**Hand-over note: six-axis arc-welding robot arm**

I visited a builder of MIG/MAG welding cells for frames and brackets. They want a six-axis arm that welds at one station while the operator loads another. We expect to build 400 a year.

**Work**
- Payload is 6 kg, with its centre up to 120 mm ahead of the tool flange and 100 mm off its axis.
- Reach is 1,911 mm to the wrist centre. A version of about 1.6 m is likely to follow and should share most of the parts.
- The three main axes need at least 140°/s, the wrist axes 300°/s.
- Stations may stand anywhere round the base, so there can be no dead sector.
- The wire tip must return to within 0.1 mm.

**What it meets**
- Tool flange to ISO 9409-1-40-4-M6.
- Four M20 floor bolts on a 400 mm square.
- A 400 V control cabinet whose leads end in a size 24 B power plug and a 12-pole M23 data plug.
- The customer's 7 kg wire feeder and 300 A torch. The hose between them may not exceed 1.5 m, or the wire feeds badly. Welding current must not reach the arm.

**Surroundings**
- Spatter and grinding dust, 5 to 45 °C. Gears and electronics need IP65.
- Their lifting gear allows 280 kg, welding equipment included.

**Money and maker**
- Build cost should stay under €16,000 without the welding equipment.
- We are a machine works. We have no machine for lapping gears, and tooling has to pay for itself within the first year's 400 arms.

The designer's answer:

## What the payload asks of each axis

The payload's centre lies 115 + 120 = 235 mm ahead of the wrist centre and 100 mm aside, a lever of 255 mm. It loads A4 and A5 with 6 × 9.81 × 0.255 = 15 Nm, and A6 with 6 × 9.81 × 0.1 = 5.9 Nm.

The shoulder is the hard case. With the arm stretched out level and estimated masses (link arm 26 kg, forearm 50, feeder 7, wrist 10), gravity gives (26 × 0.34 + 50 × 0.73 + 7 × 0.66 + 10 × 1.6 + 6 × 1.885) × 9.81 ≈ 760 Nm.

The axes stand 260 mm out, then 680 mm, then 970 mm with a 35 mm offset. Reach is 260 + 680 + √(970² + 35²) = 1,911 mm.

## Where the weight and the feeder sit

| Question | Chosen | Alternative | Why it loses |
|---|---|---|---|
| Wrist motors, 3 × 3 kg | behind the elbow | at the wrist | adds 9 × 9.81 × (1.65 − 0.44) = 107 Nm at A2, most of its reserve, and takes cables to the wrist |
| Wire feeder | on the forearm, above the elbow | on the column | its hose must span 680 + 970 = 1,650 mm, over the 1.5 m limit |
| A1 end stop | sliding stop | fixed post | the dog alone covers 14°, so travel stays below 346° |
| Forearm | housing plus 300 mm extension | one 866 mm casting | the 1.6 m version would need its own pattern |
| Moving castings | aluminium A356 | ductile iron | iron is 2.6 times as dense; 10 kg more on the forearm costs 72 Nm at A2 |

The base is ductile iron. It carries every overturning load, and its weight costs no motor torque.

## Turning past a full circle

A steel dog under the column pushes a sliding stop along a curved channel in the base. The stop's own travel lets A1 turn ±185°. Its middle is a soft aluminium buffer, 15 mm across and 38 mm long, between two steel blocks. A crash of about 500 J should shorten it by 14 mm, a mean force of 500 / 0.014 = 36 kN. It is then replaced. The harness makes a rolling loop round the base, inside a sheet drum.

## Shoulder and elbow drives

A 125:1 reducer on a 3,300 rpm motor gives 3,300 × 6 / 125 = 158°/s. At 80 % efficiency:

- A1: 6.4 × 125 × 0.8 = 640 Nm. It turns about the vertical, so this only accelerates.
- A2: 9 × 125 × 0.8 = 900 Nm against 760. Its reducer is rated at 1,100 Nm.
- A3: the motor could give 640 Nm, but the reducer is rated at 410, so the amplifier limits it. With the forearm level, gravity takes (50 × 0.05 + 10 × 0.92 + 6 × 1.205) × 9.81 = 186 Nm.

The cost aim settles the sharing: A1 and A2 use one reducer type, A1 and A3 one motor type, all three wrist axes one motor, and all four belts one length.

The main bearings are inside the cycloidal reducers. The link arm's lower flange holds on its reducer with 17 M10 screws on a 230 mm circle. At 25 kN each and 0.1 friction they pass 17 × 25 × 0.1 × 0.115 = 4.9 kNm, against a peak of 2 kNm.

The link arm is a hollow beam with 11 mm walls, 168 × 152 mm below and 140 × 136 mm above. The harness runs inside it, away from spatter.

## Three shafts through one forearm

Nested steel tubes carry A4, A5 and A6 to the wrist. Belts drive the outer two; the A6 motor drives the innermost directly.

- A4: a hollow 80:1 strain-wave unit, 44 Nm against 15.
- A5: a mitre pair, a belt and a flat 80:1 unit, 24 Nm against 15.
- A6: a smaller mitre pair nested in the first, a belt, a second pair and a 50:1 unit, 17 Nm against 5.9.

The 1.1 Nm motors could overload all three units, so their current is limited too.

Each reducer comes last in its chain, which shrinks the play ahead of it. The A5 pair's 0.12 mm backlash on a 26 mm pitch radius moves the contact tip, 475 mm from A5, by 0.12 / 26 / 80 × 475 = 0.03 mm.

From 5 to 45 °C the aluminium housing outgrows the steel outer tube by 497 × 11·10⁻⁶ × 40 = 0.2 mm. Only the rear bearing locates that tube; the front one slides. I estimate the tubes' first whirling speed at 12,000 rpm against 5,500 in use, still to be tested.

## Keeping current, dust and spatter out

The feeder stands on four insulators, and a phenolic flange separates the torch from the wrist. Lip seals and O-rings close the wrist's grease rooms. Foam gaskets close the connector box behind the base, and a coated fabric jacket covers the link arm's beam. The wrist has no wiring.

Bare metal faces would let dust and water into the forearm and wrist. Flange sealant closes the fixed joints: the motor plate and the A6 motor on it, the elbow reducer's carrier, the extension's two ends, the back of the fork, the A5 reducer's case in the fork and both faces of the A6 reducer. It covers each whole face, because at the elbow and behind the fork the screw holes open inward. A gasket would move the pieces; sealant leaves them metal to metal.

The A4 and A5 motors shift to tension their belts, which would tear sealant. Each is to sit on a 2 mm O-ring in a 1.5 mm step of the plate, squeezed by 0.5 mm. These two steps aren't in the model yet, which has only plain 61.6 mm bores there; they must be added before release. The A4 and A5 zeroing pins, with 0.02 mm of play all round, are greased.

## Pieces at 400 a year

| Pieces | Material | Process and what it asks |
|---|---|---|
| Base | ductile iron | sand casting; draft, 3 mm stock on most machined faces |
| Column, link arm, arm housing, extension, wrist housing, fork, swing body, side covers | A356 | sand casting, all but the covers round cores, then machining; the link arm's core is carried through its harness mouths and hand holes |
| Drum, connector box | DC01 sheet | laser, rolling or folding |
| Drive tubes | S355 | drawn tube, ends turned, seats ground |
| Bevel shafts | 16MnCr5 | turned, teeth milled and case-hardened; lapping bought in |
| Bearing cartridges | 6061-T6 | turned; shims set the mesh |
| Pulleys | 7075-T6, C45 | turned, grooves milled |
| Stop blocks, dog | 42CrMo4 | milled |
| A2, A3, A5 buffers | TPU | injection moulding in small moulds |

Die casting loses for the link arm: rigid cores cannot be drawn from its closed hollow, and a die for so large a piece has only 400 arms to repay it.

Bought: motors with brakes and resolvers, reducers, bearings, seals, belts, feeder, torch and collision clutch.

## Cables and hoses

One 38 mm conduit runs from the box through the drum, up the column's right side and through the link arm to the forearm motors. Three 28 mm supply hoses hang behind the link arm. The torch hose runs over a sprung saddle on the wrist housing.

## Assembly and service

1. Lay in the sliding stop; fit the A1 reducer, column and A1 motor.
2. Screw both reducers to the link arm on the bench, then hang it on the column.
3. Add the arm housing, outer tube and extension.
4. Build the wrist on the bench and plug it on. The middle and inner tubes follow from behind, so they also come out that way.
5. Fit harness, box, covers and welding equipment; zero the axes.

The outer tube covers some of the elbow's carrier screws, so it must come out before the A3 reducer is changed. Every sealed joint that is opened takes fresh sealant.

## Check against the brief

| Target | Verdict |
|---|---|
| 6 kg at 120 / 100 mm | met on calculated torques; A2's 760 of 900 Nm rests on estimated masses, which have to be weighed, and on a motor rating that its maker has to confirm for 45 °C |
| Reach 1,911 mm | met |
| 1.6 m version sharing most parts | met: 1,611 mm without the extension; tubes need new lengths, and their front bearings a new arrangement |
| 140 and 300°/s | met: 156, and at least 343 |
| No dead sector | met: 370° |
| 0.1 mm return | to be tested |
| Flange, floor bolts, cabinet plugs | met in size: four M6 on a 40 mm circle with a 50 mm spigot; four 22 mm holes on a 400 mm square; 24 B and 12-pole M23 sockets. The buyer has yet to tell us how the plugs' contacts are assigned |
| Torch hose up to 1.5 m | met: 1,205 mm |
| Welding current kept off the arm | insulated at feeder and torch; to be tested |
| 5 to 45 °C | to be tested |
| IP65 | to be tested once the motor plate has its two O-ring steps: sealant or O-rings then close the motor plate, its three motors, the elbow reducer's carrier, the extension's two ends, the back of the fork and the A5 and A6 reducers; the weakest places are the greased A4 and A5 zeroing pins |
| 280 kg | not shown yet: 240 kg for the arm and 13 for the welding equipment make 253, but both are estimates; the first arm has to be weighed |
| €16,000 | not costed; shared drives and sand castings serve it |
| Tooling repaid by 400 arms | not shown: patterns, core boxes and moulds have to be priced against what they save on each arm |

Trade-offs, and what they leave open:

- The last 615 mm of torch hose cannot follow the full travel of A4 and A6, so a welding cell needs narrower software limits, whose angles have to be found with the hose fitted. These two axes have no mechanical stops.
- With A2 and A3 folded right back, the supply hoses bend on about 60 mm, too tight for steady work. One of them carries the welding current, so before release the controller must bar every fold tighter than the hoses allow, which costs some working room close to the column. This need is still missed: the hoses' smallest permitted bend, and the angles of A2 and A3 at which they reach it, have to be found with the hoses fitted. The model has neither this limit nor the narrower ones for A4 and A6.
- Turning A4 also turns A5 and A6, and A5 turns A6. The controller must correct this: each degree of A4 moves A5 by 1/80° and A6 by 1/50°, and each degree of A5 moves A6 by 1/50°.
- The large mitre gears run at 13 m/s in fluid grease, which needs an endurance test.

design.py (build123d, millimetres) builds the pieces and their assembly, and ends with product, the parts list, where each made piece names the folder of its shop programs. Its other words: bodies: what moves as one, the first standing still; joins: how the copies of a body hold; joints: a tree, each at 0 in the pose drawn; stops: copies that meet at the end of a range; couples: gears, screws, belts and cables; followers: pushed along until they touch; springs: their two ends; cables: drawn only; order: each copy with the way it comes from, and how far; show: about six seconds of the product at work; stands: false if it is held, hung or bolted down; mounted: what a wall, door or bench holds; pushed: stays until it is moved on; yearly: how many are made in a year; spec: the ratings, loads, sizes and flows of such a product; drives: what moves each axis; tools: tool points with their payload; harnesses: wires and cables with their ends, holds and runs, cut to length. Part 1 of 6:

FILE: design.py
"""Six-axis arc-welding arm, 6 kg payload, 1911 mm reach, with wire feeder, hose support and torch.

Each link is drawn in its own frame, as it stands with the link arm upright and the forearm level:
x forward, y to the robot's left, z up.
"""
import math
from bisect import bisect
from collections import namedtuple
from functools import cache
from itertools import accumulate

from build123d import *


# Holes go into a face. kind: drill or countersunk (through), tap (blind), tap through or ream; head, sink: a counterbore or spot face; fine: the pitch of a fine thread.
Holes = namedtuple("Holes", "face points d depth kind head sink fine", defaults=("drill", 0, 0, 0))
# A machined round recess on a face's axis, from top down to floor. raw: what is open before; lead: its lead-in chamfer.
Seat = namedtuple("Seat", "face d floor top raw lead", defaults=(0, 0))
# A turned piece along z from start: steps of (diameter, where it ends), outside and inside.
Turned = namedtuple("Turned", "start outside inside", defaults=((),))
Key = namedtuple("Key", "w length sunk")
Bevel = namedtuple("Bevel", "teeth front back hand", defaults=(1,))
Pulley = namedtuple("Pulley", "teeth blank low high")
Bearing = namedtuple("Bearing", "bore outside width")
Seal = namedtuple("Seal", "bore outside width")
Groove = namedtuple("Groove", "root low high")
Plug = namedtuple("Plug", "d pitch length collar key")
Motor = namedtuple("Motor", "square length cap spigot circle hole shaft shaft_length key flange")
Cycloid = namedtuple("Cycloid", "outside flange body spigot carrier height circle screw count")
# A joint's two buffers lie along the circle r, at an angle to each side of the link arm's beam.
Stop = namedtuple("Stop", "r y angle d length")
# A cheek of the fork with its cover: half its height round the cross shaft, at the waist on the roller's side and on the other, and round the bend axis;
# and how full the cover's dome is at each of these places (2: an ellipse).
Cheek = namedtuple("Cheek", "sizes fullness")

WAYS = {"+X": (1, 0, 0), "-X": (-1, 0, 0), "+Y": (0, 1, 0), "-Y": (0, -1, 0), "+Z": (0, 0, 1), "-Z": (0, 0, -1)}


def facing(way, x=0, y=0, z=0):
    """The plane through a point that looks that way; its own x is the next axis."""
    return Plane((x, y, z), x_dir=WAYS["+" + "YZX"["XYZ".index(way[1])]], z_dir=WAYS[way])


def polar(r, angle):
    return r * math.cos(math.radians(angle)), r * math.sin(math.radians(angle))


def ring(circle, count, first=0, skip=()):
    return [polar(circle / 2, first + 360 * k / count) for k in range(count) if k not in skip]


def radial(r, angle, z):
    """The plane that looks outward from the z axis."""
    return Plane((*polar(r, angle), z), x_dir=(0, 0, 1), z_dir=(*polar(1, angle), 0))


def spoke(centre, r, angle):
    """The plane that looks outward from an axis along y, at an angle forward from straight up."""
    up, forward = polar(1, angle)
    return Plane(centre, x_dir=(0, 1, 0), z_dir=(forward, 0, up)).offset(r)


def buffer_seat(stop, x, z, beam, side):
    """The plane on which a buffer stands, at a joint whose link arm's beam points at that angle."""
    middle = spoke((x, stop.y, z), stop.r, beam + side * stop.angle)
    return Plane(middle.origin, x_dir=middle.z_dir, z_dir=middle.y_dir * -side).offset(-stop.length / 2)


# ---------------------------------------------------------------- axes and pose
SHOULDER_X, SHOULDER_Z = 260, 675
LINK_LENGTH = 680
FOREARM_LENGTH, FOREARM_Z = 970, -35
FLANGE_X = 115
POSE = {"A1": 47, "A2": -78, "A3": 92.5, "A4": 0, "A5": 62, "A6": -42}
TRAVEL = {"A1": (-185, 185), "A2": (-155, 35), "A3": (-130, 154), "A4": (-350, 350), "A5": (-130, 130), "A6": (-350, 350)}
RATIO = {"A1": 125, "A2": 125, "A3": 125, "A4": 80, "A5": 80, "A6": 50}
OVERRUN = 2  # from the end of an axis's travel to its buffer
ZEROED_AT = {"A1": -45, "A2": -90, "A3": 90, "A4": 0, "A5": 0}  # where each gauge pin stands over its notch

BASE = Rot(0, 0, -90)
COLUMN = BASE * Rot(0, 0, POSE["A1"])
LINK = COLUMN * Pos(SHOULDER_X, 0, SHOULDER_Z) * Rot(0, POSE["A2"] + 90, 0)
ARM = LINK * Pos(0, 0, LINK_LENGTH) * Rot(0, POSE["A3"] - 90, 0)
WRIST = ARM * Pos(FOREARM_LENGTH, 0, FOREARM_Z)
FORK = WRIST * Rot(POSE["A4"] + 180, 0, 0)  # fork and swing body are drawn on their backs: their left, with the A5 unit, lies to the robot's right
SWING = FORK * Rot(0, -POSE["A5"], 0)
TOOL = SWING * Pos(FLANGE_X, 0, 0) * Rot(POSE["A6"] + 180, 0, 0)

# ---------------------------------------------------------------- shop practice
PITCH = {3: 0.5, 4: 0.7, 5: 0.8, 6: 1, 8: 1.25, 10: 1.5, 12: 1.75, 16: 2}
EDGE = 0.4  # chamfer on turned edges
LEAD, SEAL_LEAD = 0.5, 0.8  # lead-in of milled seats, and of those that an O-ring enters
SLIP, WIDE_SLIP, PRESS, TIGHT = 0.04, 0.1, 0.03, 0.012  # taken off a spigot, and off a reducer's; interference of a pressed hub, and of a bearing ring
SLIDE, BOND = 0.02, 0.03  # play of a hub or bearing ring that is pushed on by hand, and of a seat that takes retaining compound
FOAM_T, FOAM_FITTED = 3, 2
GLAND_DEPTH, GLAND_WIDTH = 1.5, 2.6  # of the step or groove in which a 2 mm O-ring is squeezed
LIP_GRIP, SEAL_PRESS = 0.5, 0.08  # ISO 6194 shaft seals: the lip is so much smaller than its shaft, and the rim larger than its bore
STOCK = 3  # on cast faces that are machined
DRAFT, MOULD_DRAFT = 1.5, 0.7
SPOT = 10  # how far above its face a spot facer starts to cut
COUNTERSINK = 13.6  # for ISO 10642 M6

# ---------------------------------------------------------------- bought drives
MAIN_MOTOR = Motor(square=126, length=210, cap=55, spigot=110, circle=130, hole=9, shaft=24, shaft_length=50, key=Key(8, 36, 4), flange=12)
SHOULDER_MOTOR = MAIN_MOTOR._replace(square=130, length=220)
WRIST_MOTOR = Motor(square=72, length=160, cap=55, spigot=60, circle=75, hole=6.6, shaft=14, shaft_length=30, key=Key(5, 20, 3), flange=8)
MAIN_SOCKETS = [(82, side * 19, -182) for side in (1, -1)]  # mouths for power and resolver
MOTOR_SIDE_TAP = Holes(facing("+Y", 0, SHOULDER_MOTOR.square / 2, -147), [(0, 0)], 8, 12, "tap")  # the shoulder motor's own lifting thread, closed by a screw
WRIST_SOCKETS = [(50, side * 12, -112) for side in (1, -1)]
MAIN_RV = Cycloid(outside=250, flange=24, body=208, spigot=180, carrier=184, height=70, circle=230, screw=10, count=18)
ELBOW_RV = Cycloid(outside=180, flange=18, body=148, spigot=126, carrier=130, height=54, circle=164, screw=8, count=16)
RV_SPIGOT, RV_PILOT, RV_WALL = 10, 3, 22
MAIN_CARRIER_POINTS = [polar(80, 90 * k + a) for k in range(4) for a in (-12, 12)]
ELBOW_CARRIER_POINTS = ring(84, 16)
B6809, B6808, B6807, B6805, B6804 = Bearing(45, 58, 7), Bearing(40, 52, 7), Bearing(35, 47, 7), Bearing(25, 37, 7), Bearing(20, 32, 7)
B6902, B6002, B6701, B688 = Bearing(15, 28, 7), Bearing(15, 32, 9), Bearing(12, 18, 4), Bearing(8, 16, 5)
PULLEY_KEY, TUBE_KEY = Key(4, 10, 2.5), Key(5, 14, 3)  # DIN 6885 A
CONDUIT, BRANCH, HOLDER_HEIGHT, HOLDER_STUD, HOLDER_GRIP = 38, 14, 30, 11, 22
TORCH_HOSE, SUPPLY_HOSE, WIRE_CONDUIT = 28, 28, 12
PLASTIC_CLAMP_T, STEEL_CLAMP_T = 3, 1.5

# ---------------------------------------------------------------- zeroing
# A probe on the cartridge presses its sprung pin onto the next link, and finds the bottom of a notch as the axis creeps past.
GAUGE_REACH, GAUGE_GAP, CAST_GAUGE_GAP, GAUGE_PIN_D = 17, 1, 2, 4  # the gaps under a cartridge that seats on a machined face, and on a cast one
ZERO_NOTCH_R, ZERO_NOTCH_DEPTH = 2, 1
NOTCH_LIFT = ZERO_NOTCH_R - ZERO_NOTCH_DEPTH  # a notch is given by the two ends of its axis, which lies so far above the face
GAUGE_SPRING_D, GAUGE_SPRING_WIRE, GAUGE_SPRING_Z = 6, 0.5, (2, 12)
GAUGE = Turned(-GAUGE_REACH, [(8, -2.5), (6, 0), (13, 8), (11, 20)], [(GAUGE_PIN_D, GAUGE_SPRING_Z[0]), (7, 20)])
GAUGE_CAP = Turned(15, [(7 + PRESS, 20), (11, 21.5)], [(GAUGE_PIN_D, 21.5)])
GAUGE_PIN = Turned(-GAUGE_REACH, [(GAUGE_PIN_D - SLIP, GAUGE_SPRING_Z[1]), (6.6, GAUGE_CAP.start), (GAUGE_PIN_D - SLIP, 22)])

# ---------------------------------------------------------------- base
FOOT_R, FOOT_HEIGHT, FOOT_BOLTS, FOOT_LUG = 242, 32, 200, 49.5
TONGUE_X, TONGUE_WIDTH = -310, 170  # carries the connector box
BASE_TOP = 328
PLATE_Z = BASE_TOP + MAIN_RV.height - RV_PILOT
DRUM_R, DRUM_T, DRUM_TOP, DRUM_GAP = 210.5, 1.5, PLATE_Z - 3, 0.15
RIM_TOP, RIM_SCREW_Z, RIM_SCREW_ANGLES = 54, 43, (25, 80, 130)
SEAM_ANGLE, SEAM_SCREW_Z, STRAP_Z, STRAP_T, STRAP_ANGLE = 3, (150, 320, 370), (120, 386), 2, 6
DRUM_WINDOW = (140, 181, 58, 112)  # angles and heights of the harness's way in
PIER_R, PIER_ANGLE, PIER_TOP = (126.5, 160), 47, PLATE_Z - 2
PIER_STOCK, PIER_STEP = 1.5, BASE_TOP + 6  # above the step, where the reducer and the harness's moving clamp pass, its two sides are milled
STOP_R, STOP_WIDTH, STOP_DEPTH, STOP_GATE, STOP_CORNER = 141, 22, 28, 12, 3.2
BLOCK_ANGLE, BLOCK_HEIGHT, DOG_ANGLE, DOG_WIDTH = 12.5, STOP_DEPTH + 1, 7, 10  # half angles
CHANNEL_ANGLE = TRAVEL["A1"][1] + OVERRUN - 180 + DOG_ANGLE + 2 * BLOCK_ANGLE
CRUSH_D, CRUSH_LENGTH, CRUSH_PIN = 15, 38, (8, 4)
STOP_BUFFER = Turned(-CRUSH_PIN[1], [(CRUSH_PIN[0] + PRESS, 0), (CRUSH_D, CRUSH_LENGTH), (CRUSH_PIN[0] + PRESS, CRUSH_LENGTH + CRUSH_PIN[1])])
BLOCK_HOLE = Holes(facing("-Y", STOP_R - 0.7, CRUSH_LENGTH / 2, BLOCK_HEIGHT / 2), [(0, 0)], CRUSH_PIN[0], CRUSH_PIN[1] + 0.5, "ream")
DOG_X, DOG_FOOT = -138.5, (100, 24, 16)  # the dog's foot lies in a pocket of the column
DOG_HOLES = Holes(facing("-Z"), [(DOG_X, side * 38) for side in (1, -1)], 11, DOG_FOOT[2], "drill", 17, 10.5)
A1_GAUGE_R, A1_GAUGE_ANGLE = 158, 88
A1_NOTCH = [(*polar(A1_GAUGE_R + out, A1_GAUGE_ANGLE + ZEROED_AT["A1"]), PIER_TOP + NOTCH_LIFT) for out in (7, -14)]
LOOP_R, LOOP_FIXED, LOOP_MOVING = 184, 115, 138  # the harness's rolling loop and its two holders
BASE_SEATS = [Seat(Plane.XY, 253, BASE_TOP, BASE_TOP + 6, 168), Seat(Plane.XY, MAIN_RV.spigot, BASE_TOP - 12, BASE_TOP, 168, LEAD)]
FLOOR_HOLES = Holes(facing("+Z", z=FOOT_HEIGHT), ring(FOOT_BOLTS * math.sqrt(8), 4, 45), 22, FOOT_HEIGHT, "drill", 42, 1)  # M20
LOCATING_HOLES = Holes(FLOOR_HOLES.face, ring(438, 4, 45), 6, 10)  # for locating pins, in the foot's upper face
BASE_CASE_TAPS = Holes(facing("+Z", z=BASE_TOP), ring(MAIN_RV.circle, MAIN_RV.count, 10), 10, 19, "tap")
BASE_HOLDER_TAP = Holes(facing("+Z", z=RIM_TOP), [polar(LOOP_R, LOOP_FIXED)], 8, 14, "tap")
BOX_POINTS = [(-285, side * 60) for side in (1, -1)]
BASE_BOX_TAPS = Holes(facing("+Z", z=FOOT_HEIGHT), BOX_POINTS, 8, 16, "tap")
EARTH_AT = (-272, -18)
BASE_EARTH_TAP = Holes(BASE_BOX_TAPS.face, [EARTH_AT], 6, 13, "tap", 20, 0.5)
RIM_TAPS = [Holes(radial(DRUM_R, side * a, RIM_SCREW_Z), [(0, 0)], 6, 12, "tap through") for side in (1, -1) for a in RIM_SCREW_ANGLES]
RIM_HOLES = [Holes(h.face.offset(DRUM_T), h.points, 6.6, DRUM_T) for h in RIM_TAPS]
SEAM_TAPS = Holes(radial(DRUM_R, -SEAM_ANGLE, 0), [(z, 0) for z in SEAM_SCREW_Z], 3, STRAP_T, "tap through")
SEAM_HOLES = [Holes(radial(DRUM_R + DRUM_T, a - SEAM_ANGLE, 0), SEAM_TAPS.points, 5, DRUM_T) for a in (0, 180)]

# ---------------------------------------------------------------- connector box
BOX_FRONT, BOX_REAR, BOX_WIDTH, BOX_TOP, BOX_T, BOX_LAND = -232, -402, 330, 290, 2, 18
FRAME_X = BOX_REAR + BOX_T + FOAM_FITTED  # rear wall of the welded case; panel and lid close its two windows, each on a gasket as wide as the land
GLAND_Y, GLAND_Z, GLAND_HOLE = 92, RIM_TOP + HOLDER_HEIGHT, 50.5
PANEL = facing("-X", BOX_REAR)  # its x is the base's y, its y points down
MOTOR_SOCKET_AT, MOTOR_SOCKET_WINDOW, MOTOR_SOCKET_SCREWS = (70, -84), (112, 35), (130, 32)  # size 24 B bulkhead housing
DATA_SOCKET_AT, DATA_SOCKET_HOLE = (-85, -84), 20.2
MOTOR_SOCKET_POINTS = [(u * MOTOR_SOCKET_SCREWS[0] / 2, v * MOTOR_SOCKET_SCREWS[1] / 2) for u in (1, -1) for v in (1, -1)]
MOTOR_SOCKET_HOLES = Holes(PANEL, [(MOTOR_SOCKET_AT[0] + u, MOTOR_SOCKET_AT[1] + v) for u, v in MOTOR_SOCKET_POINTS], 4.5, BOX_T)
# Earth screws, one wire each. Panel: from the socket, and to column, link arm, forearm and the case; case: from the panel, and to the lid
PANEL_EARTH_HOLES = Holes(PANEL, [(-35, -66), *((y, -136) for y in (80, 105, 130)), (-128, -130)], 6.4, BOX_T)
CASE_EARTH_HOLES = Holes(facing("+X", BOX_FRONT), [(-128, 130), (125, 200)], 6.4, BOX_T)
BOARD_SIZE, BOARD_T, BOARD_Z, STANDOFF = (200, 104), 1.6, 213, 10
BOARD_POINTS = [(x, y) for x in (-94, 0, 94) for y in (-46, 46)]
BOARD_SOCKET_X = (-61, -39, -17, 17, 39, 61, -80)  # J1 to J6: resolvers; J7: cabinet
RESOLVER_WIRES = {1: "EXC+", 6: "EXC-", 2: "COS{}+", 7: "COS{}-", 3: "SIN{}+", 8: "SIN{}-", 4: "TEMP{}", 9: "GND", 5: "SCREEN"}  # by pin: four twisted pairs, and the screen
DATA_WIRES = ("+24V", "TX+", "RX+", "GND", "TX-", "RX-")
BOARD_PLANE = facing("+X", BOX_REAR + STANDOFF, 0, BOARD_Z)
STANDOFF_HOLES = Holes(BOARD_PLANE.offset(BOX_T - STANDOFF), BOARD_POINTS, 4.2, BOX_T)
BOARD_HOLES = Holes(facing("+Z", z=BOARD_T), BOARD_POINTS, 3.2, BOARD_T)
BOX_HOLES = Holes(facing("+Z", z=FOOT_HEIGHT + BOX_T), BOX_POINTS, 9, BOX_T)
EARTH_WINDOW = BOX_HOLES._replace(points=[EARTH_AT], d=26)
PANEL_SIZE, LID_SIZE = (BOX_WIDTH, 250), (BOX_WIDTH - 14, 158)
PANEL_SEAT, LID_SEAT = facing("-X", FRAME_X, 0, 162), Plane((BOX_FRONT - BOX_T - LID_SIZE[1] / 2, 0, BOX_TOP + BOX_T), x_dir=(0, 1, 0), z_dir=(0, 0, 1))
ROUND_A_WINDOW = [(u, v) for u in (-1, -1 / 3, 1 / 3, 1) for v in (1, -1)] + [(1, 0), (-1, 0)]
PANEL_NUT_HOLES, LID_NUT_HOLES = (Holes(seat, [(u * (w - BOX_LAND) / 2, v * (h - BOX_LAND) / 2) for u, v in ROUND_A_WINDOW], 5.4, BOX_T) for seat, (w, h) in ((PANEL_SEAT, PANEL_SIZE), (LID_SEAT, LID_SIZE)))
PANEL_HOLES, LID_HOLES = (Holes(h.face.offset(FOAM_FITTED + BOX_T), h.points, 4.5, BOX_T) for h in (PANEL_NUT_HOLES, LID_NUT_HOLES))
LID_EARTH_HOLE = LID_HOLES._replace(points=[(0, 0)], d=6.4)

# ---------------------------------------------------------------- rotating column
PLATE_R, PLATE_T, TAB_X, TAB_WIDTH = 224, 22, -235, 210
A1_MOTOR_Z = PLATE_Z + RV_PILOT + RV_WALL
A2_FACE = -60  # where the link arm meets its reducer
A2_MOTOR_Y = A2_FACE + MAIN_RV.height + RV_WALL
SHOULDER_R, SHOULDER_BORE_R, SHOULDER_RIM, WELL_R = 149, 129, A2_FACE + 3, 97
SLOT_WIDTH, SLOT_ANGLES = 46, (160, 200)
# x, bottom, top, left (negative), right, fullness, parting
COLUMN_ROWS = [(-156, 300, 500, -62, 58, 3, 0), (-112, 265, 540, -108, 102, 3.2, 0), (-60, 240, 585, -139, 132, 3.4, 0), (0, 230, 628, -150, 142, 3.5, 0),
               (70, 255, 682, -138, 130, 3.5, 0), (140, 345, 742, -100, 98, 3.5, 0), (200, 432, 788, -56, 70, 3.5, 0), (260, 484, 806, -26, 54, 3.5, 0),
               (320, 540, 790, -18, 44, 3.5, 0), (365, 600, 750, -14, 36, 3.5, 0)]
COLUMN_ROOM_ROWS = [(-142, 310, 488, -54, 50, 3, 0), (-104, 275, 528, -98, 92, 3.2, 0), (-56, 250, 572, -127, 120, 3.4, 0), (0, 242, 612, -138, 130, 3.5, 0),
                    (60, 270, 655, -128, 118, 3.5, 0), (104, 320, 695, -108, 101, 3.5, 0), (140, 366, 726, -85, 85, 3.5, 0), (200, 452, 772, -42, 57, 3.5, 0),
                    (262, 502, 780, -14, 40, 3.5, 0)]
SHOULDER_RIGHT, SHOULDER_LEFT = facing("-Y", SHOULDER_X, 0, SHOULDER_Z), facing("+Y", SHOULDER_X, 0, SHOULDER_Z)
UNDERSIDE = facing("-Z", z=PLATE_Z)
MAIN_O_RING, ELBOW_O_RING, WRIST_O_RING = 112, 46, 62  # bores of the face seals
A1_SEATS = [Seat(UNDERSIDE, MAIN_RV.carrier, -RV_PILOT, 0, 96, LEAD), Seat(UNDERSIDE.offset(-RV_PILOT), MAIN_O_RING + 4, -GLAND_DEPTH, 0, 96),
            Seat(UNDERSIDE.offset(-RV_PILOT), MAIN_MOTOR.spigot, -RV_WALL - 5, -GLAND_DEPTH, 96, LEAD)]
A1_MOTOR_SEAT = Seat(Plane.XY, 186, A1_MOTOR_Z, A1_MOTOR_Z + 6)
A2_GEAR_SEATS = [Seat(SHOULDER_RIGHT.offset(RV_WALL - A2_MOTOR_Y), 220, RV_PILOT, RV_PILOT + 5, 96),
                 Seat(SHOULDER_RIGHT.offset(RV_WALL - A2_MOTOR_Y), MAIN_RV.carrier, 0, RV_PILOT, 96, LEAD),
                 Seat(SHOULDER_RIGHT.offset(RV_WALL - A2_MOTOR_Y), MAIN_O_RING + 4, -GLAND_DEPTH, 0, 96),
                 Seat(SHOULDER_RIGHT.offset(RV_WALL - A2_MOTOR_Y), MAIN_MOTOR.spigot, -RV_WALL - 5, -GLAND_DEPTH, 96, LEAD)]
A2_MOTOR_SEAT = Seat(SHOULDER_LEFT, 190, A2_MOTOR_Y, A2_MOTOR_Y + 58, 96)
MAIN_MOTOR_POINTS = ring(MAIN_MOTOR.circle, 4, 45)
A1_CARRIER_HOLES = Holes(UNDERSIDE.offset(-RV_PILOT), MAIN_CARRIER_POINTS, 13.5, RV_WALL)
A1_MOTOR_TAPS = Holes(UNDERSIDE.offset(-RV_PILOT), MAIN_MOTOR_POINTS, 8, RV_WALL, "tap through")
A2_CARRIER_HOLES = Holes(SHOULDER_RIGHT.offset(RV_WALL - A2_MOTOR_Y), MAIN_CARRIER_POINTS, 13.5, RV_WALL)
A2_MOTOR_TAPS = Holes(A2_CARRIER_HOLES.face, MAIN_MOTOR_POINTS, 8, RV_WALL, "tap through")
DOG_TAPS = Holes(UNDERSIDE.offset(-DOG_FOOT[2]), DOG_HOLES.points, 10, 22, "tap")
LOOP_HOLDER_TAP = Holes(UNDERSIDE, [polar(LOOP_R, -LOOP_MOVING)], 8, 13, "tap")
PLATE_SPOT_Z = PLATE_Z + 16
PLATE_HOLDERS = [(LOOP_R, 222), (198, 262), (196, 104), (196, 76)]  # radius and angle: two for the harness, two for the A2 motor's cables
PLATE_TAPS = Holes(facing("+Z", z=PLATE_SPOT_Z), [polar(*p) for p in PLATE_HOLDERS], 8, 16, "tap through", 24)
COLUMN_EARTH_TAP = PLATE_TAPS._replace(points=[polar(200, 44)], d=6)
A1_GAUGE_TAP = PLATE_TAPS._replace(points=[polar(A1_GAUGE_R, A1_GAUGE_ANGLE)], head=16)
COVER_T, COVER_TOP, COVER_DEPTH = 4, 490, 74  # slot cover
SLOT_COVER_TAPS = Holes(facing("-X", TAB_X, 0, PLATE_Z + 10), [(-80, 0), (20, 0)], 6, 12, "tap")
SLOT_COVER_HOLES = Holes(SLOT_COVER_TAPS.face.offset(COVER_T), SLOT_COVER_TAPS.points, 6.6, COVER_T)
# The welding supply ends in four bulkhead couplings on a bracket left of the shoulder, where the cell's hoses are plugged on
SUPPLY_PAD, SUPPLY_PAD_SIZE = facing("+Y", 134, 100, 698), (26, 48)
SUPPLY_SEAT = Seat(SUPPLY_PAD, 56, 0, STOCK + 1)
SUPPLY_TAPS = Holes(SUPPLY_PAD, [(0, 13), (0, -13)], 8, 14, "tap")
SUPPLY_T, SUPPLY_WIDTH, SUPPLY_FOOT, SUPPLY_LEG, SUPPLY_LEAN = 5, 48, (24, -62), 166, 10  # the couplings lean down and to the left
SUPPLY_AT = Pos(SUPPLY_PAD.origin) * Rot(0, -SUPPLY_LEAN, 0) * Pos(SUPPLY_FOOT[1], SUPPLY_T / 2, 10)  # the bracket's corner
SUPPLY_HOLES = Holes(SUPPLY_PAD.offset(SUPPLY_T), SUPPLY_TAPS.points, 9, SUPPLY_T)
SUPPLY_FACE = Plane(SUPPLY_AT * Rot(0, 0, -SUPPLY_LEAN) * facing("-X", -SUPPLY_T / 2, 72).location)
HOSE_PITCH, COUPLING_LENGTH, COUPLING_STUD = 40, 44, 24
HOSE_COUPLING_HOLES = Holes(SUPPLY_FACE, [(k * HOSE_PITCH, 0) for k in (-1, 0, 1)], 25.4, SUPPLY_T)
WIRE_COUPLING_HOLE = Holes(SUPPLY_FACE, [(74, 0)], 16.4, SUPPLY_T)
# Polyurethane buffers of 64 Shore D on the link arm meet cast lugs. Squeezed to half its length, A2's takes up 430 J at 37 kN
A2_STOP = Stop(r=146, y=-77, angle=17, d=32, length=40)
BUFFER = Turned(0, [(A2_STOP.d, A2_STOP.length)], [(6.6, 7), (12.6, A2_STOP.length)])
A2_LUG_FACES = [buffer_seat(A2_STOP, SHOULDER_X, SHOULDER_Z, limit + 90 + side * OVERRUN, side).offset(A2_STOP.length) for limit, side in zip(TRAVEL["A2"], (-1, 1))]
A2_LUG = [(-24, 0), (16, 0, 3), (10, 30, 20), (-18, 52), (-46, 52)]  # outward from the buffer's axis, and back from the lug's face
LOW_FLANGE_R, HIGH_FLANGE_R = MAIN_RV.outside / 2 + 1, ELBOW_RV.outside / 2 + 1  # the link arm's
A2_GAUGE_TAP = Holes(spoke((SHOULDER_X, A2_FACE - 7, SHOULDER_Z), LOW_FLANGE_R + CAST_GAUGE_GAP + GAUGE_REACH, 180), [(0, 0)], 8, 16, "tap through")
# On the right side: the web from the shoulder's rim down to the plate, a rib and a boss; outlines in x and z, and how far each stands out
COLUMN_RIBS = [([(350, 562), (208, PLATE_Z + 8), (140, PLATE_Z + 8), (190, 562)], 52), ([(138, 584, 5), (88, 490, 8), (176, 520, 8)], 120),
               ([(173, 514, 12), (192, 461, 12), (237, 478, 12), (218, 531, 12)], 102)]
# A1's oil is drained from the base's sump, behind the right drum, and filled and vented through the column's plate
A1_DRAIN_TAP, A1_FILL_TAP = (Holes(radial(*at), [(0, 0)], 10, 13, "tap") for at in ((131, 260, BASE_TOP - 19), (PLATE_R, 30, PLATE_Z + 10)))
A1_DRAIN_WAY = Holes(A1_DRAIN_TAP.face, [(0, 0)], 5, 52)
A1_FILL_WAYS = [Holes(A1_FILL_TAP.face.offset(-start), [(0, 0)], d, depth) for start, d, depth in ((0, 8.5, 100), (100, 6, PLATE_R - MAIN_MOTOR.spigot / 2 - 100))]
# The robot is lifted by a DIN 580 M16 eyebolt (700 kg) in a boss on the shoulder; with A2 at -72, A3 at 154 and A5 at -90 it hangs within 4 degrees of level.
# The forearm would strike the eye, so a plug takes its place once the robot is bolted down
LIFTING_TAP = Holes(facing("+Z", 200, 0, 832), [(0, 0)], 16, 30, "tap", 42)
LIFTING_BOSS_D, LIFTING_PLUG = 40, Plug(16, PITCH[16], 12, 22, 8)

# ---------------------------------------------------------------- link arm
A3_FACE = -98  # where the link arm meets the elbow reducer
LINK_WALL, LINK_FLANGE, HIGH_FLANGE, TUNNEL_Y = 11, 14, 11, 208
JACKET_Z, JACKET_T, JACKET_R = (140, 558), 1.5, 30
JACKET_NOTCH = (66, 27)  # round the web of the A2 buffers
JACKET_LOW, JACKET_HIGH = (100, 252, 84), (114, 250, 70)  # the beam under it: inner side, outer side, half its width
# Beyond the jacket the outer side slopes down to each hub: where the slopes start, their angle, and how far to the right the hubs end
SLOPE_Z, SLOPE_ANGLE, HUB_ENDS = (136, 562), 35, (144, 158)
NECK_ROOMS = [(102, 84), (70, 121)]  # the hollow behind each flange: its radius and its floor
# The harness leaves by an egg-shaped mouth in each slope. Its lip is highest at the jacket, and runs out toward the hub.
MOUTH_R, MOUTH_LENGTH, LIP_WIDTH, LIP_HEIGHT, LIP_FALL = (38, 46), 134, 13, 11, 3
SKIRT = [(104, LINK_FLANGE), (82, 46)]  # from the lower flange into the hub: radii and heights
HIGH_SKIRT = [(74, HIGH_FLANGE), (64, 29)]  # from the upper flange into its hub, round the elbow reducer's seat
HAND_HOLE, HAND_HOLE_Y, CLAMP_Z = (100, 70), -184, (225, 475)  # the hand holes lie under the jacket, one in front of each clamp
HUB_RIB_R, HUB_RIB_ANGLES, HUB_RIB_Y = 98, (84, 130), (114, 134)  # on the front of the lower hub
LOW_HUB, HIGH_HUB = facing("+Y", 0, A2_FACE, 0), facing("+Y", 0, A3_FACE, LINK_LENGTH)
LINK_FACES = [Seat(LOW_HUB, 340, 0, 8, 160), Seat(HIGH_HUB, 186, 0, 12, 106)]
LINK_SEATS = [Seat(LOW_HUB, MAIN_RV.spigot, -12, 0, 0, LEAD), Seat(HIGH_HUB, ELBOW_RV.spigot, -12, 0, 0, LEAD)]
LINK_LOW_HOLES = Holes(facing("-Y", 0, A2_FACE - LINK_FLANGE, 0), ring(MAIN_RV.circle, MAIN_RV.count, 0, (0, 1, 2, 16, 17)), 11, LINK_FLANGE, "drill", 18)
LINK_HIGH_HOLES = Holes(facing("-Y", 0, A3_FACE - HIGH_FLANGE, LINK_LENGTH), ring(ELBOW_RV.circle, ELBOW_RV.count, 0, range(6, 11)), 9, HIGH_FLANGE, "drill", 15)
# Under the beam each ring goes on with screws from the reducer's side
LINK_LOW_TAPS = Holes(LOW_HUB, ring(MAIN_RV.circle, MAIN_RV.count, -540 / MAIN_RV.count)[:4], 10, 19, "tap")
LINK_HIGH_TAPS = Holes(HIGH_HUB, ring(ELBOW_RV.circle, ELBOW_RV.count, 180 - 540 / ELBOW_RV.count)[:4], 8, 19, "tap")
A3_STOP = Stop(r=104.5, y=-100, angle=15.5, d=22, length=28)  # takes up 140 J at 17 kN
ELBOW_BUFFER = Turned(0, [(A3_STOP.d, A3_STOP.length)], [(5.5, 4), (9, A3_STOP.length)])
A2_BUFFER_TAPS = [Holes(buffer_seat(A2_STOP, 0, 0, 0, side), [(0, 0)], 6, 14, "tap") for side in (1, -1)]
A3_BUFFER_TAPS = [Holes(buffer_seat(A3_STOP, 0, LINK_LENGTH, 180, side), [(0, 0)], 5, 10, "tap") for side in (1, -1)]
A3_LUG_ANGLE = 90 - sum(TRAVEL["A3"]) / 2  # on the arm housing, opposite the middle of the beam's travel
# Both flanges' rims are milled with their seats, as tracks for the gauge pins: how near to the beam, and how wide
TRACK_ANGLE, LOW_TRACK, HIGH_TRACK = 33, 18, 14
A2_NOTCH = [spoke((0, A2_FACE - depth, 0), LOW_FLANGE_R + NOTCH_LIFT, 180).origin for depth in (0, LOW_TRACK)]
A3_NOTCH = [spoke((0, A3_FACE - depth, LINK_LENGTH), HIGH_FLANGE_R + NOTCH_LIFT, A3_LUG_ANGLE).origin for depth in (0, HIGH_TRACK)]
LINK_OIL_WAYS = [Holes(Plane(hub.location * radial(rv.outside / 2 + 1, side * a, -6).location), [(0, 0)], 4, (rv.outside - rv.spigot) / 2 + 2)
                 for hub, rv, a in ((LOW_HUB, MAIN_RV, 110), (HIGH_HUB, ELBOW_RV, 56)) for side in (1, -1)]  # a filler and a drain for A2, and for A3
LINK_OIL_TAPS = [Holes(h.face, h.points, 6, 10, "tap") for h in LINK_OIL_WAYS]
TUNNEL_HOLES = [Holes(facing("-Y", 0, -y, z), [(0, 0)], 6.6, LINK_WALL + 0.3, "countersunk") for y, z in zip((251.6, 250.4), CLAMP_Z)]  # for the harness's holders
LINK_EARTH_TAP = Holes(facing("-X", -80.3, -176, 255), [(0, 0)], 6, 15, "tap through")  # its stud stands on a boss inside
STUD_Z = (JACKET_Z[0] + 20, JACKET_Z[1] - 20)
# through both walls, under the jacket: four screws hold the casting in its machining cradle
CLAMPING_HOLES = [Holes(facing(way, 0, -y, 350), [(z, x) for z in (160, -160) for x in (36, -36)], 8.5, 30) for way, y in (("+Y", 100), ("-Y", 253))]

# ---------------------------------------------------------------- arm housing and extension
ARM_REAR, ARM_FRONT, EXTENSION = -146, 420, 300
ARM_FLANGE, ARM_CIRCLE, ARM_PILOT, TUBE_D = 150, 136, 100, 122
ARM_POINTS = ring(ARM_CIRCLE, 20, 0, (0, 10))
A3_WALL_Y, A3_WALL, A3_MOTOR_Y = A3_FACE + ELBOW_RV.height, 16, 62
SHROUD_R, SHROUD_BORE_R, SHROUD_RIM = 110, 94, 85
MOTOR_PITCH, MOTOR_PLATE_T, MOTOR_PAD = 90, 14, 12
MOTOR_PLATE = (96, 274, 30)
BULKHEAD_X, BELT_ROOM_R, PAD_Z, PAD_X = -92, 33, 118, (-112, -40)
# x, bottom, top, left (negative), right, fullness, parting
ARM_ROWS = [(ARM_REAR - STOCK, -174, 104, -50, 50, 5, 0), (-105, -172, 102, -51, 51, 4.5, 0), (-50, -148, 88, -55, 55, 3.5, 0), (10, -122, 74, -57, 57, 3, 0),
            (80, -104, 48, -57, 57, 2.5, 0), (150, -95, 26, -56, 56, 2.1, 0), (240, -91, 21, -55, 55, 2, 0), (340, -89, 19, -54, 54, 2, 0), (408, -90, 20, -55, 55, 2, 0)]
ARM_ROOM_ROWS = [(-76, -148, 84, -43, 28, 3.8, 0), (-45, -136, 78, -46, 27, 3.5, 0), (10, -113, 65, -47, 27, 3, 0), (70, -97, 43, -48, 28, 2.6, 0),
                 (150, -87, 18, -48, 47, 2.1, 0), (240, -83, 13, -47, 47, 2, 0), (340, -81, 11, -46, 46, 2, 0), (400, -79, 9, -44, 44, 2, 0)]
ARM_FORWARD, ARM_BACKWARD = facing("+X", ARM_FRONT, 0, FOREARM_Z), facing("-X", ARM_REAR, 0, FOREARM_Z)
A3_GEAR_SEATS = [Seat(facing("-Y", y=A3_WALL_Y), 156, RV_PILOT, RV_PILOT + 5, 30), Seat(facing("-Y", y=A3_WALL_Y), ELBOW_RV.carrier, 0, RV_PILOT, 30, LEAD),
                 Seat(facing("-Y", y=A3_WALL_Y), ELBOW_O_RING + 4, -GLAND_DEPTH, 0, 30), Seat(facing("-Y", y=A3_WALL_Y), 42, -22, -GLAND_DEPTH, 30, LEAD)]
A3_MOTOR_SEATS = [Seat(facing("+Y", y=A3_MOTOR_Y), 180, 0, 15, 96), Seat(facing("+Y", y=A3_MOTOR_Y), MAIN_MOTOR.spigot, -8, 0, 96, LEAD)]
A3_CARRIER_HOLES = Holes(facing("+Y", y=A3_WALL_Y + A3_WALL), ELBOW_CARRIER_POINTS, 9, A3_WALL, "drill", 15)
FIXTURE_HOLES = Holes(facing("-Y", y=A3_WALL_Y), ring(59, 8, 11.25), 6, A3_WALL + 5)  # hold the casting on its fixture
A3_MOTOR_TAPS = Holes(facing("+Y", y=A3_MOTOR_Y), MAIN_MOTOR_POINTS, 8, 15, "tap")
A3_LUG_FACES = [buffer_seat(A3_STOP, 0, 0, 270 - limit + side * OVERRUN, side).offset(A3_STOP.length) for limit, side in zip(TRAVEL["A3"], (1, -1))]
A3_GAUGE_TAP = Holes(spoke((0, A3_FACE - 5, 0), HIGH_FLANGE_R + CAST_GAUGE_GAP + GAUGE_REACH, A3_LUG_ANGLE), [(0, 0)], 8, 16, "tap through")
ARM_EARTH_TAP = Holes(facing("+Y", -105, 41, 78), [(0, 0)], 6, 12, "tap", 16)
# Through a window in the left wall the belts are led onto the motors' pulleys and plucked, and the set screws are reached
BELT_WINDOW_SEAT, BELT_WINDOW, BELT_COVER, BELT_COVER_T = facing("+Y", -112, 53, FOREARM_Z), (156, 29), (186, 52), 2
BELT_COVER_TAPS = Holes(BELT_WINDOW_SEAT, [(u, v) for u in (-86, 0, 86) for v in (20.5, -20.5)], 4, 9, "tap")
BELT_COVER_HOLES = Holes(BELT_WINDOW_SEAT.offset(FOAM_FITTED + BELT_COVER_T), BELT_COVER_TAPS.points, 4.5, BELT_COVER_T)
ARM_PILOT_SEAT = Seat(ARM_FORWARD, ARM_PILOT, -5, 0, 84, LEAD)
ARM_FRONT_TAPS = Holes(ARM_FORWARD, ARM_POINTS, 6, 13, "tap")
BEARING_PLATE_SEAT = Seat(ARM_FORWARD, 96, -15, -5, 84, LEAD)
ARM_FRONT_DOWEL = Holes(ARM_FORWARD, [(ARM_CIRCLE / 2, 0)], 6, 7, "ream")
TUBE_BEARING_X = BULKHEAD_X + 2  # rear face of the outer tube's bearing
BULKHEAD = facing("-X", TUBE_BEARING_X, 0, FOREARM_Z)
BULKHEAD_SEATS = [Seat(BULKHEAD, 62, 0, 4), Seat(BULKHEAD, B6807.outside, -B6807.width, 0, 0, LEAD), Seat(BULKHEAD, 43, -18, -B6807.width)]
RETAINER_TAPS = Holes(BULKHEAD, [(0, 30), (0, -30)], 4, 8, "tap")
RETAINER_SEATS = [Seat(Plane(BULKHEAD.location * Pos(*p)), 24, 0, 4) for p in RETAINER_TAPS.points]
MOTOR_PLATE_POINTS = [(u * y, v * z) for y, z in ((41, 45), (36, 112)) for u in (1, -1) for v in (1, -1)]
ARM_REAR_TAPS = Holes(ARM_BACKWARD, MOTOR_PLATE_POINTS, 6, 14, "tap")
ARM_REAR_DOWELS = Holes(ARM_BACKWARD, [(41, 70), (-41, -70)], 6, 8, "ream")
PLATE_BACK = ARM_BACKWARD.offset(MOTOR_PLATE_T)
MOTOR_PLATE_HOLES = Holes(PLATE_BACK, MOTOR_PLATE_POINTS, 6.6, MOTOR_PLATE_T, "drill", 11, 6.5)
MOTOR_PLATE_DOWELS = Holes(PLATE_BACK, ARM_REAR_DOWELS.points, 6.1, MOTOR_PLATE_T)
WRIST_MOTOR_POINTS = ring(WRIST_MOTOR.circle, 4, 45)
# flange faces of the A4, A5 and A6 motors; a jack screw's head shifts each belted one in its screw holes to tension the belt
WRIST_MOTOR_FACES = [facing("-X", ARM_REAR - MOTOR_PLATE_T - pad, 0, FOREARM_Z + z) for pad, z in ((0, MOTOR_PITCH), (0, -MOTOR_PITCH), (MOTOR_PAD, 0))]
WRIST_MOTOR_TAPS = [Holes(face, WRIST_MOTOR_POINTS, 5, 9, "tap") for face in WRIST_MOTOR_FACES]
WRIST_MOTOR_SEATS = [Seat(face, WRIST_MOTOR.spigot + play, face.origin.X - ARM_REAR - 1, 0, 0, LEAD) for face, play in zip(WRIST_MOTOR_FACES, (1.6, 1.6, 0))]
WRIST_MOTOR_SEATS += [Seat(face, WRIST_O_RING + 4, -GLAND_DEPTH, 0) for face in WRIST_MOTOR_FACES[:2]]  # O-rings, on which the belted motors can shift
JACK_TAPS = [Holes(facing(way, PLATE_BACK.origin.X - 5.5, 0, FOREARM_Z).offset(WRIST_MOTOR.square / 2), [(0, 0)], 5, 6, "tap through") for way in ("+Z", "-Z")]
BRACKET_POINTS = [(x, y) for x in PAD_X for y in (-20, 20)]
PAD_TAPS = Holes(facing("+Z", z=PAD_Z), BRACKET_POINTS, 8, 14, "tap")
ELBOW_HOLDER_X, ELBOW_HOLDER_Z, ELBOW_HOLDER_TURN = 165, 32, 50
ELBOW_HOLDER_TAP = Holes(facing("+Z", ELBOW_HOLDER_X, 0, ELBOW_HOLDER_Z), [(0, 0)], 8, 19, "tap through", 34)
EXTENSION_FLANGE = 14
EXTENSION_HOLES = Holes(facing("-Z"), ARM_POINTS, 6.6, EXTENSION_FLANGE)
EXTENSION_TAPS = Holes(facing("+Z", z=EXTENSION), ARM_POINTS, 6, 13, "tap")
EXTENSION_SEAT = Seat(EXTENSION_TAPS.face, ARM_PILOT, -5, 0, 84, LEAD)
EXTENSION_DOWELS = [Holes(h.face, ARM_FRONT_DOWEL.points, 6, depth, "ream") for h, depth in ((EXTENSION_HOLES, 8), (EXTENSION_TAPS, 7))]

# ---------------------------------------------------------------- wrist; x from the wrist centre
WRIST_REAR = ARM_FRONT + EXTENSION - FOREARM_LENGTH
FORK_REAR, CROSS_X, WAIST_X, CHEEK_IN, CHEEK_OUT = -180, -105, -50, 44, 60
LARGE_CHEEK, SMALL_CHEEK = Cheek((47, 39, 38, 43), (2.4, 3.3, 2.3, 2.1)), Cheek((37, 37, 29, 37), (2.5, 4.2, 3.1, 2.3))
CHEEKS = (SMALL_CHEEK, LARGE_CHEEK)  # right, left
HOUSING_D, HOUSING_BORE, HOUSING_FLANGE, ADAPTER_T = 120, 109, 10, 12
ROLL_UNIT_D, ROLL_UNIT_LENGTH, ROLL_OUTPUT_D, ROLL_HUB_D = 90, 42, 70, 30  # hollow strain-wave unit, size 20
ROLL_UNIT_X = FORK_REAR - ADAPTER_T - ROLL_UNIT_LENGTH + 2
ROLL_SEAT = ROLL_UNIT_X - WRIST_REAR
WRIST_HOUSING = Turned(-4, [(ARM_PILOT - SLIP, 0), (ARM_FLANGE - 2, HOUSING_FLANGE), (HOUSING_D, FORK_REAR - WRIST_REAR - 1)],
                       [(92, ROLL_SEAT - 10), (64, ROLL_SEAT), (ROLL_UNIT_D, ROLL_SEAT + 6), (HOUSING_BORE, FORK_REAR - WRIST_REAR - 1)])
ROLL_SEAL, ROLL_SEAL_GROOVE = (107.62, 2.62), Groove(112.7, 64.8, 67.8)  # an X-ring, AS568-156, runs on the adapter and shuts the A4 gap
HOUSING_HOLES = Holes(facing("-Z"), ARM_POINTS, 6.6, HOUSING_FLANGE)
HOUSING_DOWEL = Holes(HOUSING_HOLES.face, ARM_FRONT_DOWEL.points, 6, HOUSING_FLANGE + 1, "ream")
ROLL_CASE_HOLES = Holes(facing("-Z", z=ROLL_SEAT - 10), ring(80, 8), 4.5, 10)
ADAPTER_D, NECK_BORE, ADAPTER_BEARING_Z = 108, 76, 6
ADAPTER = Turned(0, [(ADAPTER_D, ADAPTER_T), (NECK_BORE - SLIP, ADAPTER_T + 3)], [(ROLL_OUTPUT_D, 2), (28, ADAPTER_BEARING_Z), (B6804.outside + BOND, ADAPTER_T + 3)])
ADAPTER_INNER_HOLES = Holes(facing("+Z", z=ADAPTER_T + 3), ring(56, 8), 4.5, ADAPTER_T + 1, "drill", 8, 5)
ADAPTER_OUTER_HOLES = Holes(facing("+Z", z=ADAPTER_T), ring(99, 8, 22.5), 4.5, ADAPTER_T)
A4_GAUGE_X = -190  # on the left, held by a lock nut
A4_GAUGE_TAP = Holes(radial(HOUSING_D / 2 - 0.5, 0, A4_GAUGE_X - WRIST_REAR), [(0, 0)], 8, 5, "tap through", 16)
A4_NOTCH = [(-ADAPTER_D / 2 - NOTCH_LIFT, 0, z) for z in (0, 5)]
# x, right, left, bottom, top, fullness, parting
FORK_ROWS = [(FORK_REAR - STOCK, -56, 56, -56, 56, 2, 0), (-165, -56, 56, -55, 55, 2.1, 0), (-140, -55, 55, -48, 48, 2.8, 0), (-118, -55, 55, -40, 40, 4, 0), (-70, -55, 55, -35, 35, 5, 0)]
BRIDGE_R = 35
# Spiral mitre gears, case-hardened, lapped in pairs and kept so: A5's run at up to 13 m/s, A6's at 9
BEVEL_MODULE, BEVEL_PRESSURE, SPIRAL_ANGLE, BEVEL_BACKLASH = 2, 20, 35, 0.12  # the backlash is a pair's
ADDENDUM, DEDENDUM = 0.8 * BEVEL_MODULE, BEVEL_MODULE
LARGE_BEVEL, SMALL_BEVEL = Bevel(26, 21, 30), Bevel(16, 12, 18)  # mitre gears; front and back from the apex
LARGE_MATE, SMALL_MATE = (gear._replace(hand=-1) for gear in (LARGE_BEVEL, SMALL_BEVEL))
SHORT_SEAT, LONG_SEAT = 56, 41
CARTRIDGE_END, OUTER_BEARING_Z, PULLEY_Z, PULLEY_BORE = CHEEK_OUT + 4, 55, 66, 12  # from the apex
SHIM = 0.5
LARGE_SEAL, SMALL_SEAL, CENTRE_SEAL, SWING_SEAL = Seal(20, 28, 6), Seal(15, 24, 7), Seal(8, 14, 4), Seal(40, 52, 5)
SEAL_Z, SEAL_WEB, CENTRE_SEAL_Z = 48, 4, LARGE_BEVEL.front + 10  # the floors that their backs lie on
SHORT_GROOVE, LONG_GROOVE = (Groove(seat - 2 * GLAND_DEPTH, SEAL_Z, SEAL_Z + GLAND_WIDTH) for seat in (SHORT_SEAT, LONG_SEAT))
SHORT_BORES, LONG_BORES = ([(b.outside + SLIDE / 2, shoulder), (seal.outside, SEAL_Z), (seal.outside - 3, SEAL_Z + SEAL_WEB), (seal.outside, OUTER_BEARING_Z), (b.outside + SLIDE / 2, CARTRIDGE_END)]
                           for b, seal, shoulder in ((B6804, LARGE_SEAL, 41), (B6902, SMALL_SEAL, 33)))
SHORT_CARTRIDGE = Turned(34, [(SHORT_SEAT - SLIP, CHEEK_OUT + SHIM), (72, CARTRIDGE_END)], SHORT_BORES)
LONG_CARTRIDGE = Turned(26, [(B6808.bore - SLIDE, 43), (LONG_SEAT - SLIP, CHEEK_OUT + SHIM), (56, CARTRIDGE_END)], LONG_BORES)
SHORT_POINTS, LONG_POINTS, CARTRIDGE_TAP = ring(64, 4, 45), ring(48, 4, 45), 9.5
SHORT_CARTRIDGE_HOLES = Holes(facing("+Z", z=CARTRIDGE_END), SHORT_POINTS, 4.5, CARTRIDGE_END - CHEEK_OUT)
LONG_CARTRIDGE_HOLES = Holes(facing("+Z", z=CARTRIDGE_END), LONG_POINTS, 4.5, CARTRIDGE_END - CHEEK_OUT)

SHAFT_END, CLIP_Z, KEY_Z = PULLEY_Z + 14.5, OUTER_BEARING_Z + 7, PULLEY_Z + 7.5
END_WASHER_T = 1.5
CLIP_GROOVES = {20: (19, 1.3), 15: (14.3, 1.1), 8: (7.6, 0.9)}  # DIN 471
SHAFT_END_TAP = Holes(facing("+Z", z=SHAFT_END), [(0, 0)], 4, 9, "tap")
HOLLOW_END, HOLLOW_KEY_Z, CENTRE_END, CENTRE_PIN_Z = 192, 174, 222, 208
LARGE_SEATS, SMALL_SEATS = ([(b.bore + TIGHT, c.start + b.width), (b.bore - WIDE_SLIP, OUTER_BEARING_Z), (b.bore + TIGHT, PULLEY_Z)] for b, c in ((B6804, SHORT_CARTRIDGE), (B6902, LONG_CARTRIDGE)))
LARGE_SHAFT = Turned(LARGE_BEVEL.back, [(23, SHORT_CARTRIDGE.start), *LARGE_SEATS, (PULLEY_BORE - SLIDE, SHAFT_END)])
SMALL_SHAFT = Turned(SMALL_BEVEL.back, [(19, LONG_CARTRIDGE.start), *SMALL_SEATS, (PULLEY_BORE - SLIDE, SHAFT_END)])
HOLLOW_SHAFT = Turned(LARGE_BEVEL.back, [(23, SHORT_CARTRIDGE.start), *LARGE_SEATS, (B6804.bore - SLIDE, 84), (B6804.bore - WIDE_SLIP, HOLLOW_END)],
                      [(16 - TIGHT, LARGE_BEVEL.front + 5), (CENTRE_SEAL.outside, CENTRE_SEAL_Z), (11.5, HOLLOW_END - 5), (16 - TIGHT, HOLLOW_END)])
INPUT_BEVEL = Turned(SMALL_BEVEL.back, [(10.5, LARGE_BEVEL.front)], [(8 - PRESS, LARGE_BEVEL.front)])
CENTRE_SHAFT = Turned(SMALL_BEVEL.front, [(8, HOLLOW_END + 4), (7.9, CENTRE_END)])
CENTRE_PIN_HOLE = Holes(radial(4, 0, CENTRE_PIN_Z), [(0, 0)], 3, 8)
FLAT_UNIT_D, FLAT_CASE, FLAT_LENGTH, FLAT_OUTPUT_D = 70, 20, 30, 50  # flat strain-wave unit, size 20
FLAT_CASE_POINTS, BEND_OUTPUT_POINTS, TWIST_CIRCLE = ring(63, 12, 15), ring(30, 8), 37
BEND_FACE = CHEEK_OUT - FLAT_LENGTH  # where the swing body meets the A5 unit
FLANGE_T = 12
TWIST_UNIT_X = FLANGE_X - FLANGE_T - FLAT_LENGTH
FORK_LEFT, FORK_RIGHT, FORK_BACK = facing("+Y", y=CHEEK_OUT), facing("-Y", y=-CHEEK_OUT), facing("-X", FORK_REAR)
CROSS_LEFT, CROSS_RIGHT, CROSS_BACK = facing("+Y", CROSS_X, CHEEK_OUT), facing("-Y", CROSS_X, -CHEEK_OUT), facing("-X", CROSS_X - CHEEK_OUT)
FORK_LEFT_SEATS = [Seat(CROSS_LEFT, SHORT_SEAT, -28, 0, 46, SEAL_LEAD), Seat(FORK_LEFT, FLAT_UNIT_D, -FLAT_CASE, 0, 44, LEAD), Seat(FORK_LEFT, 54, -30, -FLAT_CASE, 44)]
FORK_RIGHT_SEATS = [Seat(CROSS_RIGHT, LONG_SEAT, -36, 0, 30, SEAL_LEAD), Seat(FORK_RIGHT, LONG_SEAT, -19, 0, 30, SEAL_LEAD)]
FORK_BACK_SEATS = [Seat(FORK_BACK, NECK_BORE, FORK_REAR - CROSS_X + CHEEK_OUT, 0, 46, LEAD), Seat(CROSS_BACK, SHORT_SEAT, -28, 0, 46, SEAL_LEAD)]
COVER_EDGE, COVER_SCREW_X = 4, -20  # from a cover's screws to its edge, and where the middle pair stands


def cover_screws(cheek):
    """Where each of a side cover's screws stands, and the way its notch opens."""
    rear, upper, lower, front = (size - COVER_EDGE for size in cheek.sizes)
    t = COVER_SCREW_X / WAIST_X
    sides = [((x, side * y), side * 90) for side, waist in ((1, upper), (-1, lower)) for x, y in ((CROSS_X, rear), (COVER_SCREW_X, front + (waist - front) * t * t * (3 - 2 * t)))]
    return [((front, 0), 0), ((CROSS_X - rear, 0), 180), *sides]


COVER_POINTS = {cheek: [at for at, _ in cover_screws(cheek)] for cheek in CHEEKS}
ROLLER_AT, THROW = (46, 14.2), 3  # a belt's tension roller, from the cross shaft, and its eccentric's throw
ROLLER_Z = PULLEY_Z + 3 - CHEEK_OUT
ECCENTRIC = Turned(0, [(20, ROLLER_Z), (B6002.bore - 0.02, ROLLER_Z + B6002.width + 3)])
ECCENTRIC_HOLE = Holes(facing("+Z", z=ECCENTRIC.outside[-1][1]), [(THROW, 0)], 5.3, ECCENTRIC.outside[-1][1])
TOMMY_HOLE = Holes(facing("+Y", -2.5, 10, 6), [(0, 0)], 3, 20)
ECCENTRIC_X = CROSS_X + ROLLER_AT[0] + THROW
FORK_LEFT_TAPS = [Holes(CROSS_LEFT, SHORT_POINTS, 4, CARTRIDGE_TAP, "tap"), Holes(FORK_LEFT, [(-z, x) for x, z in COVER_POINTS[LARGE_CHEEK]], 3, 7.5, "tap"),
                  Holes(FORK_LEFT.offset(-FLAT_CASE), FLAT_CASE_POINTS, 3, 8, "tap through"), Holes(FORK_LEFT, [(-ROLLER_AT[1], ECCENTRIC_X)], 5, 10.5, "tap")]
FORK_RIGHT_TAPS = [Holes(CROSS_RIGHT, LONG_POINTS, 4, CARTRIDGE_TAP, "tap"), Holes(FORK_RIGHT, LONG_POINTS, 4, CARTRIDGE_TAP, "tap"), Holes(FORK_RIGHT, [(z, -x) for x, z in COVER_POINTS[SMALL_CHEEK]], 3, 7.5, "tap"),
                   Holes(FORK_RIGHT, [(ROLLER_AT[1], -ECCENTRIC_X)], 5, 10.5, "tap")]
FORK_BACK_TAPS = [Holes(CROSS_BACK, SHORT_POINTS, 4, CARTRIDGE_TAP, "tap"), Holes(FORK_BACK, ADAPTER_OUTER_HOLES.points, 4, 10, "tap")]
# Filler and drain of each gear room: DIN 908 collar plugs on copper rings and spot faces
LARGE_PLUG, SMALL_PLUG, PLUG_COLLAR = Plug(10, 1, 8, 14, 5), Plug(8, 1, 8, 12, 4), 3
FORK_GREASE_TAPS = [Holes(facing(way, -128).offset(39), [(0, 0)], LARGE_PLUG.d, 10, "tap through", 16, fine=LARGE_PLUG.pitch) for way in ("+Z", "-Z")]
A5_GAUGE_AT = (-35, -5)  # x and z, under the right cover
A5_GAUGE_TAP = Holes(FORK_RIGHT, [(A5_GAUGE_AT[1], -A5_GAUGE_AT[0])], 8, CHEEK_OUT - CHEEK_IN, "tap through")
WRIST_BUFFER_TAP = Holes(facing("+X", CROSS_X + BRIDGE_R + 2), [(0, 0)], 5, 8, "tap through")
